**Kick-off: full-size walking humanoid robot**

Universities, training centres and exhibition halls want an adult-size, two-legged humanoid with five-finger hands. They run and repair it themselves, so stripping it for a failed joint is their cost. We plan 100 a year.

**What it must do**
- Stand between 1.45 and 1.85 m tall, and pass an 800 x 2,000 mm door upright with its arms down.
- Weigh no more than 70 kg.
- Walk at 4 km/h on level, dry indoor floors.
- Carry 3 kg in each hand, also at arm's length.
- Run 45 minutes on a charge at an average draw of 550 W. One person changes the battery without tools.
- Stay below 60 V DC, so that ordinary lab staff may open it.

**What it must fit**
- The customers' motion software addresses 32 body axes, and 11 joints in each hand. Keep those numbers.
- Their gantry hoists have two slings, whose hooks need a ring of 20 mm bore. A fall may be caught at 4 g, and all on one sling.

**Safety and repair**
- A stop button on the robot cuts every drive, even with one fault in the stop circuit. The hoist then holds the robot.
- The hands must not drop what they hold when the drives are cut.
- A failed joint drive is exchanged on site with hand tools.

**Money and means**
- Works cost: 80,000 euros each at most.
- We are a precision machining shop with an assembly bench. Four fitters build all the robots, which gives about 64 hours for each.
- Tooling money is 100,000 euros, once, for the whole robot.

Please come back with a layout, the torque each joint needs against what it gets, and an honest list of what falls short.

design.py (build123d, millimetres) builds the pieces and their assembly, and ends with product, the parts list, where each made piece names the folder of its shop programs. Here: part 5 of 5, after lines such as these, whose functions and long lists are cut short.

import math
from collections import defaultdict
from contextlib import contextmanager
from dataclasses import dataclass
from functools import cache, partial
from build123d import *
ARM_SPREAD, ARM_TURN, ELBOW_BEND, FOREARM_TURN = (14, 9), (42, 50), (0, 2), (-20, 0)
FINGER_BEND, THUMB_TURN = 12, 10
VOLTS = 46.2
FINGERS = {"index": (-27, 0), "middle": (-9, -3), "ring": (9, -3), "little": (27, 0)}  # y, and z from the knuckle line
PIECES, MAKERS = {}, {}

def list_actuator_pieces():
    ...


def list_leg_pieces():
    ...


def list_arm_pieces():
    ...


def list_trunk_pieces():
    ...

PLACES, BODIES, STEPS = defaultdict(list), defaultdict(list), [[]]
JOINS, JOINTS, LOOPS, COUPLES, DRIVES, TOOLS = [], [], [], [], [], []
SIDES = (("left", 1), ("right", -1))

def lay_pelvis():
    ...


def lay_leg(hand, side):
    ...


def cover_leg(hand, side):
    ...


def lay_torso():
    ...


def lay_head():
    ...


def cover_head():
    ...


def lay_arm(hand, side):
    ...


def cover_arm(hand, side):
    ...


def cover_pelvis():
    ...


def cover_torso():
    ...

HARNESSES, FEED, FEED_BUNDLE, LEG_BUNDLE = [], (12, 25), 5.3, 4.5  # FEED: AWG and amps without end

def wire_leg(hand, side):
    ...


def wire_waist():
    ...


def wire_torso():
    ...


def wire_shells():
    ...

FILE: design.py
# ================================================================ the whole robot
def lay_out():
    for listing in (list_actuator_pieces, list_leg_pieces, list_arm_pieces, list_trunk_pieces):
        listing()
    lay_pelvis()
    for hand, side in SIDES:
        lay_leg(hand, side)
        wire_leg(hand, side)
    for hand, side in SIDES:
        cover_leg(hand, side)
    lay_torso()
    wire_waist()
    cover_pelvis()
    lay_head()
    wire_torso()
    cover_head()
    for hand, side in SIDES:
        lay_arm(hand, side)
        cover_arm(hand, side)
    wire_shells()
    cover_torso()


def limbs(hands, **angles):
    return {f"{hand} {joint.replace('_', ' ')}".strip(): angle for hand in hands for joint, angle in angles.items()}


def show():
    left, right, both, trunk = ["left"], ["right"], ["left", "right"], [""]
    stand = {drive["joint"]: 0 for drive in DRIVES}
    ready = stand | {f"{hand} arm yaw": -turn for (hand, _), turn in zip(SIDES, ARM_TURN)} | limbs(both, elbow=35)
    strides = [ready | limbs(lifted, hip_pitch=32, knee=50, ankle_pitch=8, hip_roll=5, hip_yaw=8, ankle_roll=5 * side, shoulder_pitch=-22)
               | limbs(standing, shoulder_pitch=25) | limbs(trunk, waist_yaw=8 * side, waist_roll=-3 * side) for lifted, standing, side in ((left, right, 1), (right, left, -1))]
    reach = ready | limbs(both, shoulder_pitch=45, elbow=30, wrist_roll=-15, **dict.fromkeys(FINGERS, -FINGER_BEND)) | limbs(trunk, waist_pitch=15, neck_pitch=12)
    grip = reach | limbs(both, shoulder_roll=-6, wrist_roll=10, wrist_pitch=10, thumb_swing=60, thumb=-6, **dict.fromkeys(FINGERS, 12))
    carry = grip | limbs(both, shoulder_pitch=20, elbow=80, forearm_yaw=50) | limbs(trunk, waist_pitch=0, waist_yaw=35, neck_pitch=0, neck_yaw=20)
    release = carry | limbs(both, shoulder_roll=0, thumb_swing=-THUMB_TURN, **dict.fromkeys([*FINGERS, "thumb"], -FINGER_BEND))
    wave = stand | limbs(right, shoulder_pitch=60, shoulder_roll=35, elbow=95, forearm_yaw=-80, **dict.fromkeys(FINGERS, -FINGER_BEND)) | limbs(trunk, neck_roll=8)
    wave |= limbs(left, thumb_swing=-THUMB_TURN, thumb=-FINGER_BEND, **dict.fromkeys(FINGERS, 55))
    poses = [(ready | limbs(trunk, neck_yaw=-35), 0.7), (strides[0], 0.5), (ready, 0.4), (strides[1], 0.5), (ready, 0.4), (reach, 0.8), (grip, 0.6), (carry, 0.9),
             (release, 0.6), (wave, 1), (wave | limbs(right, arm_yaw=-35, wrist_pitch=20), 0.4), (stand, 0.9)]
    return [{"move": pose, "seconds": seconds} for pose, seconds in poses]


def copies(piece):
    shape = MAKERS[piece]()
    return [Part(shape.wrapped.Moved(place.wrapped)) for place in PLACES[piece]]


if __name__ == "__main__":
    lay_out()
    assembly = Compound(children=[
        *copies("Large housing"),  # Large housing
        *copies("Large rotor shaft"),  # Large rotor shaft
        *copies("Large cable tube"),  # Large cable tube
        *copies("Large driver board"),  # Large driver board
        *copies("Large rear cap"),  # Large rear cap
        *copies("Large stator"),  # Large stator
        *copies("Large rotor"),  # Large rotor
        *copies("Large rotor key"),  # Large rotor key
        *copies("Bearing 6803 inner ring"),  # Bearing 6803 inner ring
        *copies("Bearing 6803 outer ring"),  # Bearing 6803 outer ring
        *copies("Wave washer 26"),  # Wave washer 26
        *copies("Large rotor encoder ring"),  # Large rotor encoder ring
        *copies("Output magnet 12"),  # Output magnet 12
        *copies("Cable bush 12"),  # Cable bush 12
        *copies("Medium housing"),  # Medium housing
        *copies("Medium rotor shaft"),  # Medium rotor shaft
        *copies("Medium cable tube"),  # Medium cable tube
        *copies("Medium driver board"),  # Medium driver board
        *copies("Medium rear cap"),  # Medium rear cap
        *copies("Medium stator"),  # Medium stator
        *copies("Medium rotor"),  # Medium rotor
        *copies("Medium rotor key"),  # Medium rotor key
        *copies("Medium rotor encoder ring"),  # Medium rotor encoder ring
        *copies("Small housing"),  # Small housing
        *copies("Small rotor shaft"),  # Small rotor shaft
        *copies("Small cable tube"),  # Small cable tube
        *copies("Small driver board"),  # Small driver board
        *copies("Small rear cap"),  # Small rear cap
        *copies("Small stator"),  # Small stator
        *copies("Small rotor"),  # Small rotor
        *copies("Small rotor key"),  # Small rotor key
        *copies("Bearing 6801 inner ring"),  # Bearing 6801 inner ring
        *copies("Bearing 6801 outer ring"),  # Bearing 6801 outer ring
        *copies("Wave washer 21"),  # Wave washer 21
        *copies("Small rotor encoder ring"),  # Small rotor encoder ring
        *copies("Output magnet 7"),  # Output magnet 7
        *copies("Cable bush 7"),  # Cable bush 7
        *copies("Knee driver board"),  # Knee driver board
        *copies("Elbow driver board"),  # Elbow driver board
        *copies("Gap pad"),  # Gap pad
        *copies("Leg reducer case"),  # Leg reducer case
        *copies("Leg reducer output"),  # Leg reducer output
        *copies("Leg eccentric"),  # Leg eccentric
        *copies("Hip reducer case"),  # Hip reducer case
        *copies("Hip reducer output"),  # Hip reducer output
        *copies("Hip eccentric"),  # Hip eccentric
        *copies("Waist reducer case"),  # Waist reducer case
        *copies("Waist reducer output"),  # Waist reducer output
        *copies("Waist eccentric"),  # Waist eccentric
        *copies("Trunk reducer case"),  # Trunk reducer case
        *copies("Trunk reducer output"),  # Trunk reducer output
        *copies("Trunk eccentric"),  # Trunk eccentric
        *copies("Ankle reducer case"),  # Ankle reducer case
        *copies("Ankle reducer output"),  # Ankle reducer output
        *copies("Ankle eccentric"),  # Ankle eccentric
        *copies("Arm reducer case"),  # Arm reducer case
        *copies("Arm reducer output"),  # Arm reducer output
        *copies("Arm wave generator"),  # Arm wave generator
        *copies("Mini actuator case"),  # Mini actuator case
        *copies("Mini actuator output"),  # Mini actuator output
        *copies("Micro actuator case"),  # Micro actuator case
        *copies("Micro actuator output"),  # Micro actuator output
        *copies("Pelvis frame"),  # Pelvis frame
        *copies("Pelvis front cover"),  # Pelvis front cover
        *copies("Pelvis rear cover"),  # Pelvis rear cover
        *copies("Pelvis board"),  # Pelvis board
        *copies("Hip roll bracket"),  # Hip roll bracket
        *copies("Hip hood"),  # Hip hood
        *copies("Left hip yaw bracket"),  # Left hip yaw bracket
        *copies("Right hip yaw bracket"),  # Right hip yaw bracket
        *copies("Thigh beam"),  # Thigh beam
        *copies("Left knee crank"),  # Left knee crank
        *copies("Right knee crank"),  # Right knee crank
        *copies("Knee rod"),  # Knee rod
        *copies("Rod pin"),  # Rod pin
        *copies("Knee axle"),  # Knee axle
        *copies("Knee spacer"),  # Knee spacer
        *copies("Left shank beam"),  # Left shank beam
        *copies("Right shank beam"),  # Right shank beam
        *copies("Ankle crank"),  # Ankle crank
        *copies("Long ankle rod"),  # Long ankle rod
        *copies("Short ankle rod"),  # Short ankle rod
        *copies("Ankle cross"),  # Ankle cross
        *copies("Ankle pitch pin"),  # Ankle pitch pin
        *copies("Ankle roll pin"),  # Ankle roll pin
        *copies("Ankle block"),  # Ankle block
        *copies("Foot plate"),  # Foot plate
        *copies("Sole"),  # Sole
        *copies("Shoe"),  # Shoe
        *copies("Left hip cover"),  # Left hip cover
        *copies("Right hip cover"),  # Right hip cover
        *copies("Left hip rim"),  # Left hip rim
        *copies("Right hip rim"),  # Right hip rim
        *copies("Left thigh outer cover"),  # Left thigh outer cover
        *copies("Right thigh outer cover"),  # Right thigh outer cover
        *copies("Left thigh inner cover"),  # Left thigh inner cover
        *copies("Right thigh inner cover"),  # Right thigh inner cover
        *copies("Knee drive cap"),  # Knee drive cap
        *copies("Calf cover left half"),  # Calf cover left half
        *copies("Calf cover right half"),  # Calf cover right half
        *copies("Knee bush"),  # Knee bush
        *copies("Rod bush"),  # Rod bush
        *copies("Ankle bush"),  # Ankle bush
        *copies("Jam nut"),  # Jam nut
        *copies("Rod end"),  # Rod end
        *copies("Rod end stud"),  # Rod end stud
        *copies("Shoulder link"),  # Shoulder link
        *copies("Shoulder bracket"),  # Shoulder bracket
        *copies("Upper arm beam"),  # Upper arm beam
        *copies("Elbow bracket"),  # Elbow bracket
        *copies("Forearm spine"),  # Forearm spine
        *copies("Shoulder front cover"),  # Shoulder front cover
        *copies("Upper arm front cover"),  # Upper arm front cover
        *copies("Shoulder rear cover"),  # Shoulder rear cover
        *copies("Upper arm rear cover"),  # Upper arm rear cover
        *copies("Elbow outer cover"),  # Elbow outer cover
        *copies("Elbow inner cover"),  # Elbow inner cover
        *copies("Shoulder disc"),  # Shoulder disc
        *copies("Joint disc"),  # Joint disc
        *copies("Forearm cover"),  # Forearm cover
        *copies("Cuff"),  # Cuff
        *copies("Wrist cross"),  # Wrist cross
        *copies("Wrist fork"),  # Wrist fork
        *copies("Palm frame"),  # Palm frame
        *copies("Hand back"),  # Hand back
        *copies("Left palm cover"),  # Left palm cover
        *copies("Right palm cover"),  # Right palm cover
        *copies("Thumb base"),  # Thumb base
        *copies("Long finger link"),  # Long finger link
        *copies("Long finger tip"),  # Long finger tip
        *copies("Long coupler"),  # Long coupler
        *copies("Short finger link"),  # Short finger link
        *copies("Short finger tip"),  # Short finger tip
        *copies("Short coupler"),  # Short coupler
        *copies("Wrist cylinder"),  # Wrist cylinder
        *copies("Wrist cylinder rod"),  # Wrist cylinder rod
        *copies("Wrist link"),  # Wrist link
        *copies("Wrist link stud"),  # Wrist link stud
        *copies("Finger drive"),  # Finger drive
        *copies("Finger drive hub"),  # Finger drive hub
        *copies("Finger key"),  # Finger key
        *copies("Hand controller"),  # Hand controller
        *copies("Pin 2x8"),  # Pin 2x8
        *copies("Pin 3x16"),  # Pin 3x16
        *copies("Pin 3x14"),  # Pin 3x14
        *copies("Waist yoke"),  # Waist yoke
        *copies("Waist cross"),  # Waist cross
        *copies("Waist saddle"),  # Waist saddle
        *copies("Waist bowl"),  # Waist bowl
        *copies("Torso floor"),  # Torso floor
        *copies("Shoulder beam"),  # Shoulder beam
        *copies("Left side plate"),  # Left side plate
        *copies("Right side plate"),  # Right side plate
        *copies("Tray"),  # Tray
        *copies("Power board"),  # Power board
        *copies("Chest shell"),  # Chest shell
        *copies("Back shell"),  # Back shell
        *copies("Collar"),  # Collar
        *copies("Front band"),  # Front band
        *copies("Rear band"),  # Rear band
        *copies("Left armhole liner"),  # Left armhole liner
        *copies("Right armhole liner"),  # Right armhole liner
        *copies("Neck post"),  # Neck post
        *copies("Neck cross"),  # Neck cross
        *copies("Head frame"),  # Head frame
        *copies("Helmet"),  # Helmet
        *copies("Visor"),  # Visor
        *copies("Battery rail"),  # Battery rail
        *copies("Battery lug"),  # Battery lug
        *copies("Battery hatch"),  # Battery hatch
        *copies("Battery"),  # Battery
        *copies("Battery dock"),  # Battery dock
        *copies("Thumb screw"),  # Thumb screw
        *copies("Pin 4x16"),  # Pin 4x16
        *copies("Pin 6x20"),  # Pin 6x20
        *copies("Computer"),  # Computer
        *copies("Head camera"),  # Head camera
        *copies("Chest camera"),  # Chest camera
        *copies("Light bar"),  # Light bar
        *copies("Lifting eye"),  # Lifting eye
        *copies("Tie mount"),  # Tie mount
        *copies("Grommet 10"),  # Grommet 10
        *copies("Grommet 12"),  # Grommet 12
        *copies("Grommet 14"),  # Grommet 14
        *copies("Grommet 20"),  # Grommet 20
        *copies("Grommet 22"),  # Grommet 22
        *copies("Grommet 30"),  # Grommet 30
        *copies("Insert"),  # Insert
        *copies("Handle"),  # Handle
        *copies("Hand sign"),  # Hand sign
        *copies("Board support"),  # Board support
        *copies("Standoff"),  # Standoff
        *copies("Stop button"),  # Stop button
        *copies("Panel nut M22"),  # Panel nut M22
        *copies("Start button"),  # Start button
        *copies("Panel nut M16"),  # Panel nut M16
        *copies("Charging socket"),  # Charging socket
        *copies("Cap screw M3x8"),  # Cap screw M3x8
        *copies("Cap screw M4x25"),  # Cap screw M4x25
        *copies("Cap screw M2x6"),  # Cap screw M2x6
        *copies("Button screw M4x8"),  # Button screw M4x8
        *copies("Cap screw M4x16"),  # Cap screw M4x16
        *copies("Cap screw M4x14"),  # Cap screw M4x14
        *copies("Cap screw M4x20"),  # Cap screw M4x20
        *copies("Cap screw M5x30"),  # Cap screw M5x30
        *copies("Cap screw M6x25"),  # Cap screw M6x25
        *copies("Cap screw M5x20"),  # Cap screw M5x20
        *copies("Cap screw M6x20"),  # Cap screw M6x20
        *copies("Set screw M4x6"),  # Set screw M4x6
        *copies("Cap screw M5x12"),  # Cap screw M5x12
        *copies("Cap screw M4x12"),  # Cap screw M4x12
        *copies("Cap screw M5x16"),  # Cap screw M5x16
        *copies("Set screw M4x12"),  # Set screw M4x12
        *copies("Cap screw M3x12"),  # Cap screw M3x12
        *copies("Cap screw M3x25"),  # Cap screw M3x25
        *copies("Tapping screw 2.2x6.5"),  # Tapping screw 2.2x6.5
        *copies("Cap screw M3x14"),  # Cap screw M3x14
        *copies("Cap screw M5x40"),  # Cap screw M5x40
        *copies("Button screw M6x12"),  # Button screw M6x12
        *copies("Cap screw M3x20"),  # Cap screw M3x20
        *copies("Button screw M3x8"),  # Button screw M3x8
        *copies("Cap screw M2.5x14"),  # Cap screw M2.5x14
        *copies("Cap screw M4x8"),  # Cap screw M4x8
        *copies("Cap screw M3x10"),  # Cap screw M3x10
        *copies("Cap screw M2.5x10"),  # Cap screw M2.5x10
        *copies("Cap screw M3x16"),  # Cap screw M3x16
        *copies("Cap screw M2.5x12"),  # Cap screw M2.5x12
        *copies("Cap screw M2x8"),  # Cap screw M2x8
        *copies("Cap screw M2x12"),  # Cap screw M2x12
        *copies("Tapping screw 2.2x9.5"),  # Tapping screw 2.2x9.5
        *copies("Cap screw M3x5"),  # Cap screw M3x5
        *copies("Cap screw M3x40"),  # Cap screw M3x40
        *copies("Countersunk screw M3x8"),  # Countersunk screw M3x8
    ])
    product = {
        "name": "Full-size bipedal humanoid robot",
        "yearly": 100,
        "pieces": PIECES,
        "bodies": BODIES,
        "joins": JOINS,
        "joints": JOINTS,
        "loops": LOOPS,
        "couples": COUPLES,
        "drives": DRIVES,
        "tools": TOOLS,
        "balances": True,
        # Rails. The battery gives 33 to 46.2 V through its dock to the power board (Battery lead): 14 A in steady work, 40 A at most, 70 A for a second.
        # The start button switches the converters on. Each of the stop button's two contacts holds one of two cut-offs in series, which also precharge,
        # and so cuts every drive. Behind them a chopper burns the braking energy that the battery can't take, and each branch has a slow fuse:
        #   waist 12 A, neck 5 A, each arm 10 A, and 5 A for forearm and hand on the elbow's board;
        #   the Leg supply bears the battery's 40 A to the pelvis board: for each leg 15 A for hip roll and yaw, and 25 A (twice that for a stride's push)
        #   for hip pitch and knee, whose board has 15 A for the ankles.
        # Before the cut-offs, 3 A: 19 V 3.4 A for the computer (Computer lead), 5 V for logic and light bar (Light bar lead).
        # An outside charger gives 46.2 V 2 A through a diode and a 3 A fuse (Charging socket lead).
        # Drivers. Each can holds its own driver board, with both encoders; the neck, forearm and wrist units come with theirs.
        # Each "<joint> lead" brings supply and CAN from the drive before it: bus 1 waist, inertial sensor and legs; bus 2 left arm;
        # bus 3 right arm and neck. The hand controller (Hand lead) makes 12 V for six finger servos, each with its own lead and angle sensor.
        # The cameras (5 V 0.4 A) and the CAN bridge (Bus cable) hang on the computer's USB; its fan is its own.
        # There are no brakes: without power it hangs on a hoist by its lifting eyes. The spare socket of each lower ankle drive is for service.
        "harnesses": HARNESSES,
        "order": STEPS[0],
        "show": show(),
        "spec": {"size": [None, None, 1650], "grams": 60000, "volts": VOLTS, "watts": 550, "run_hours": 0.75},
    }
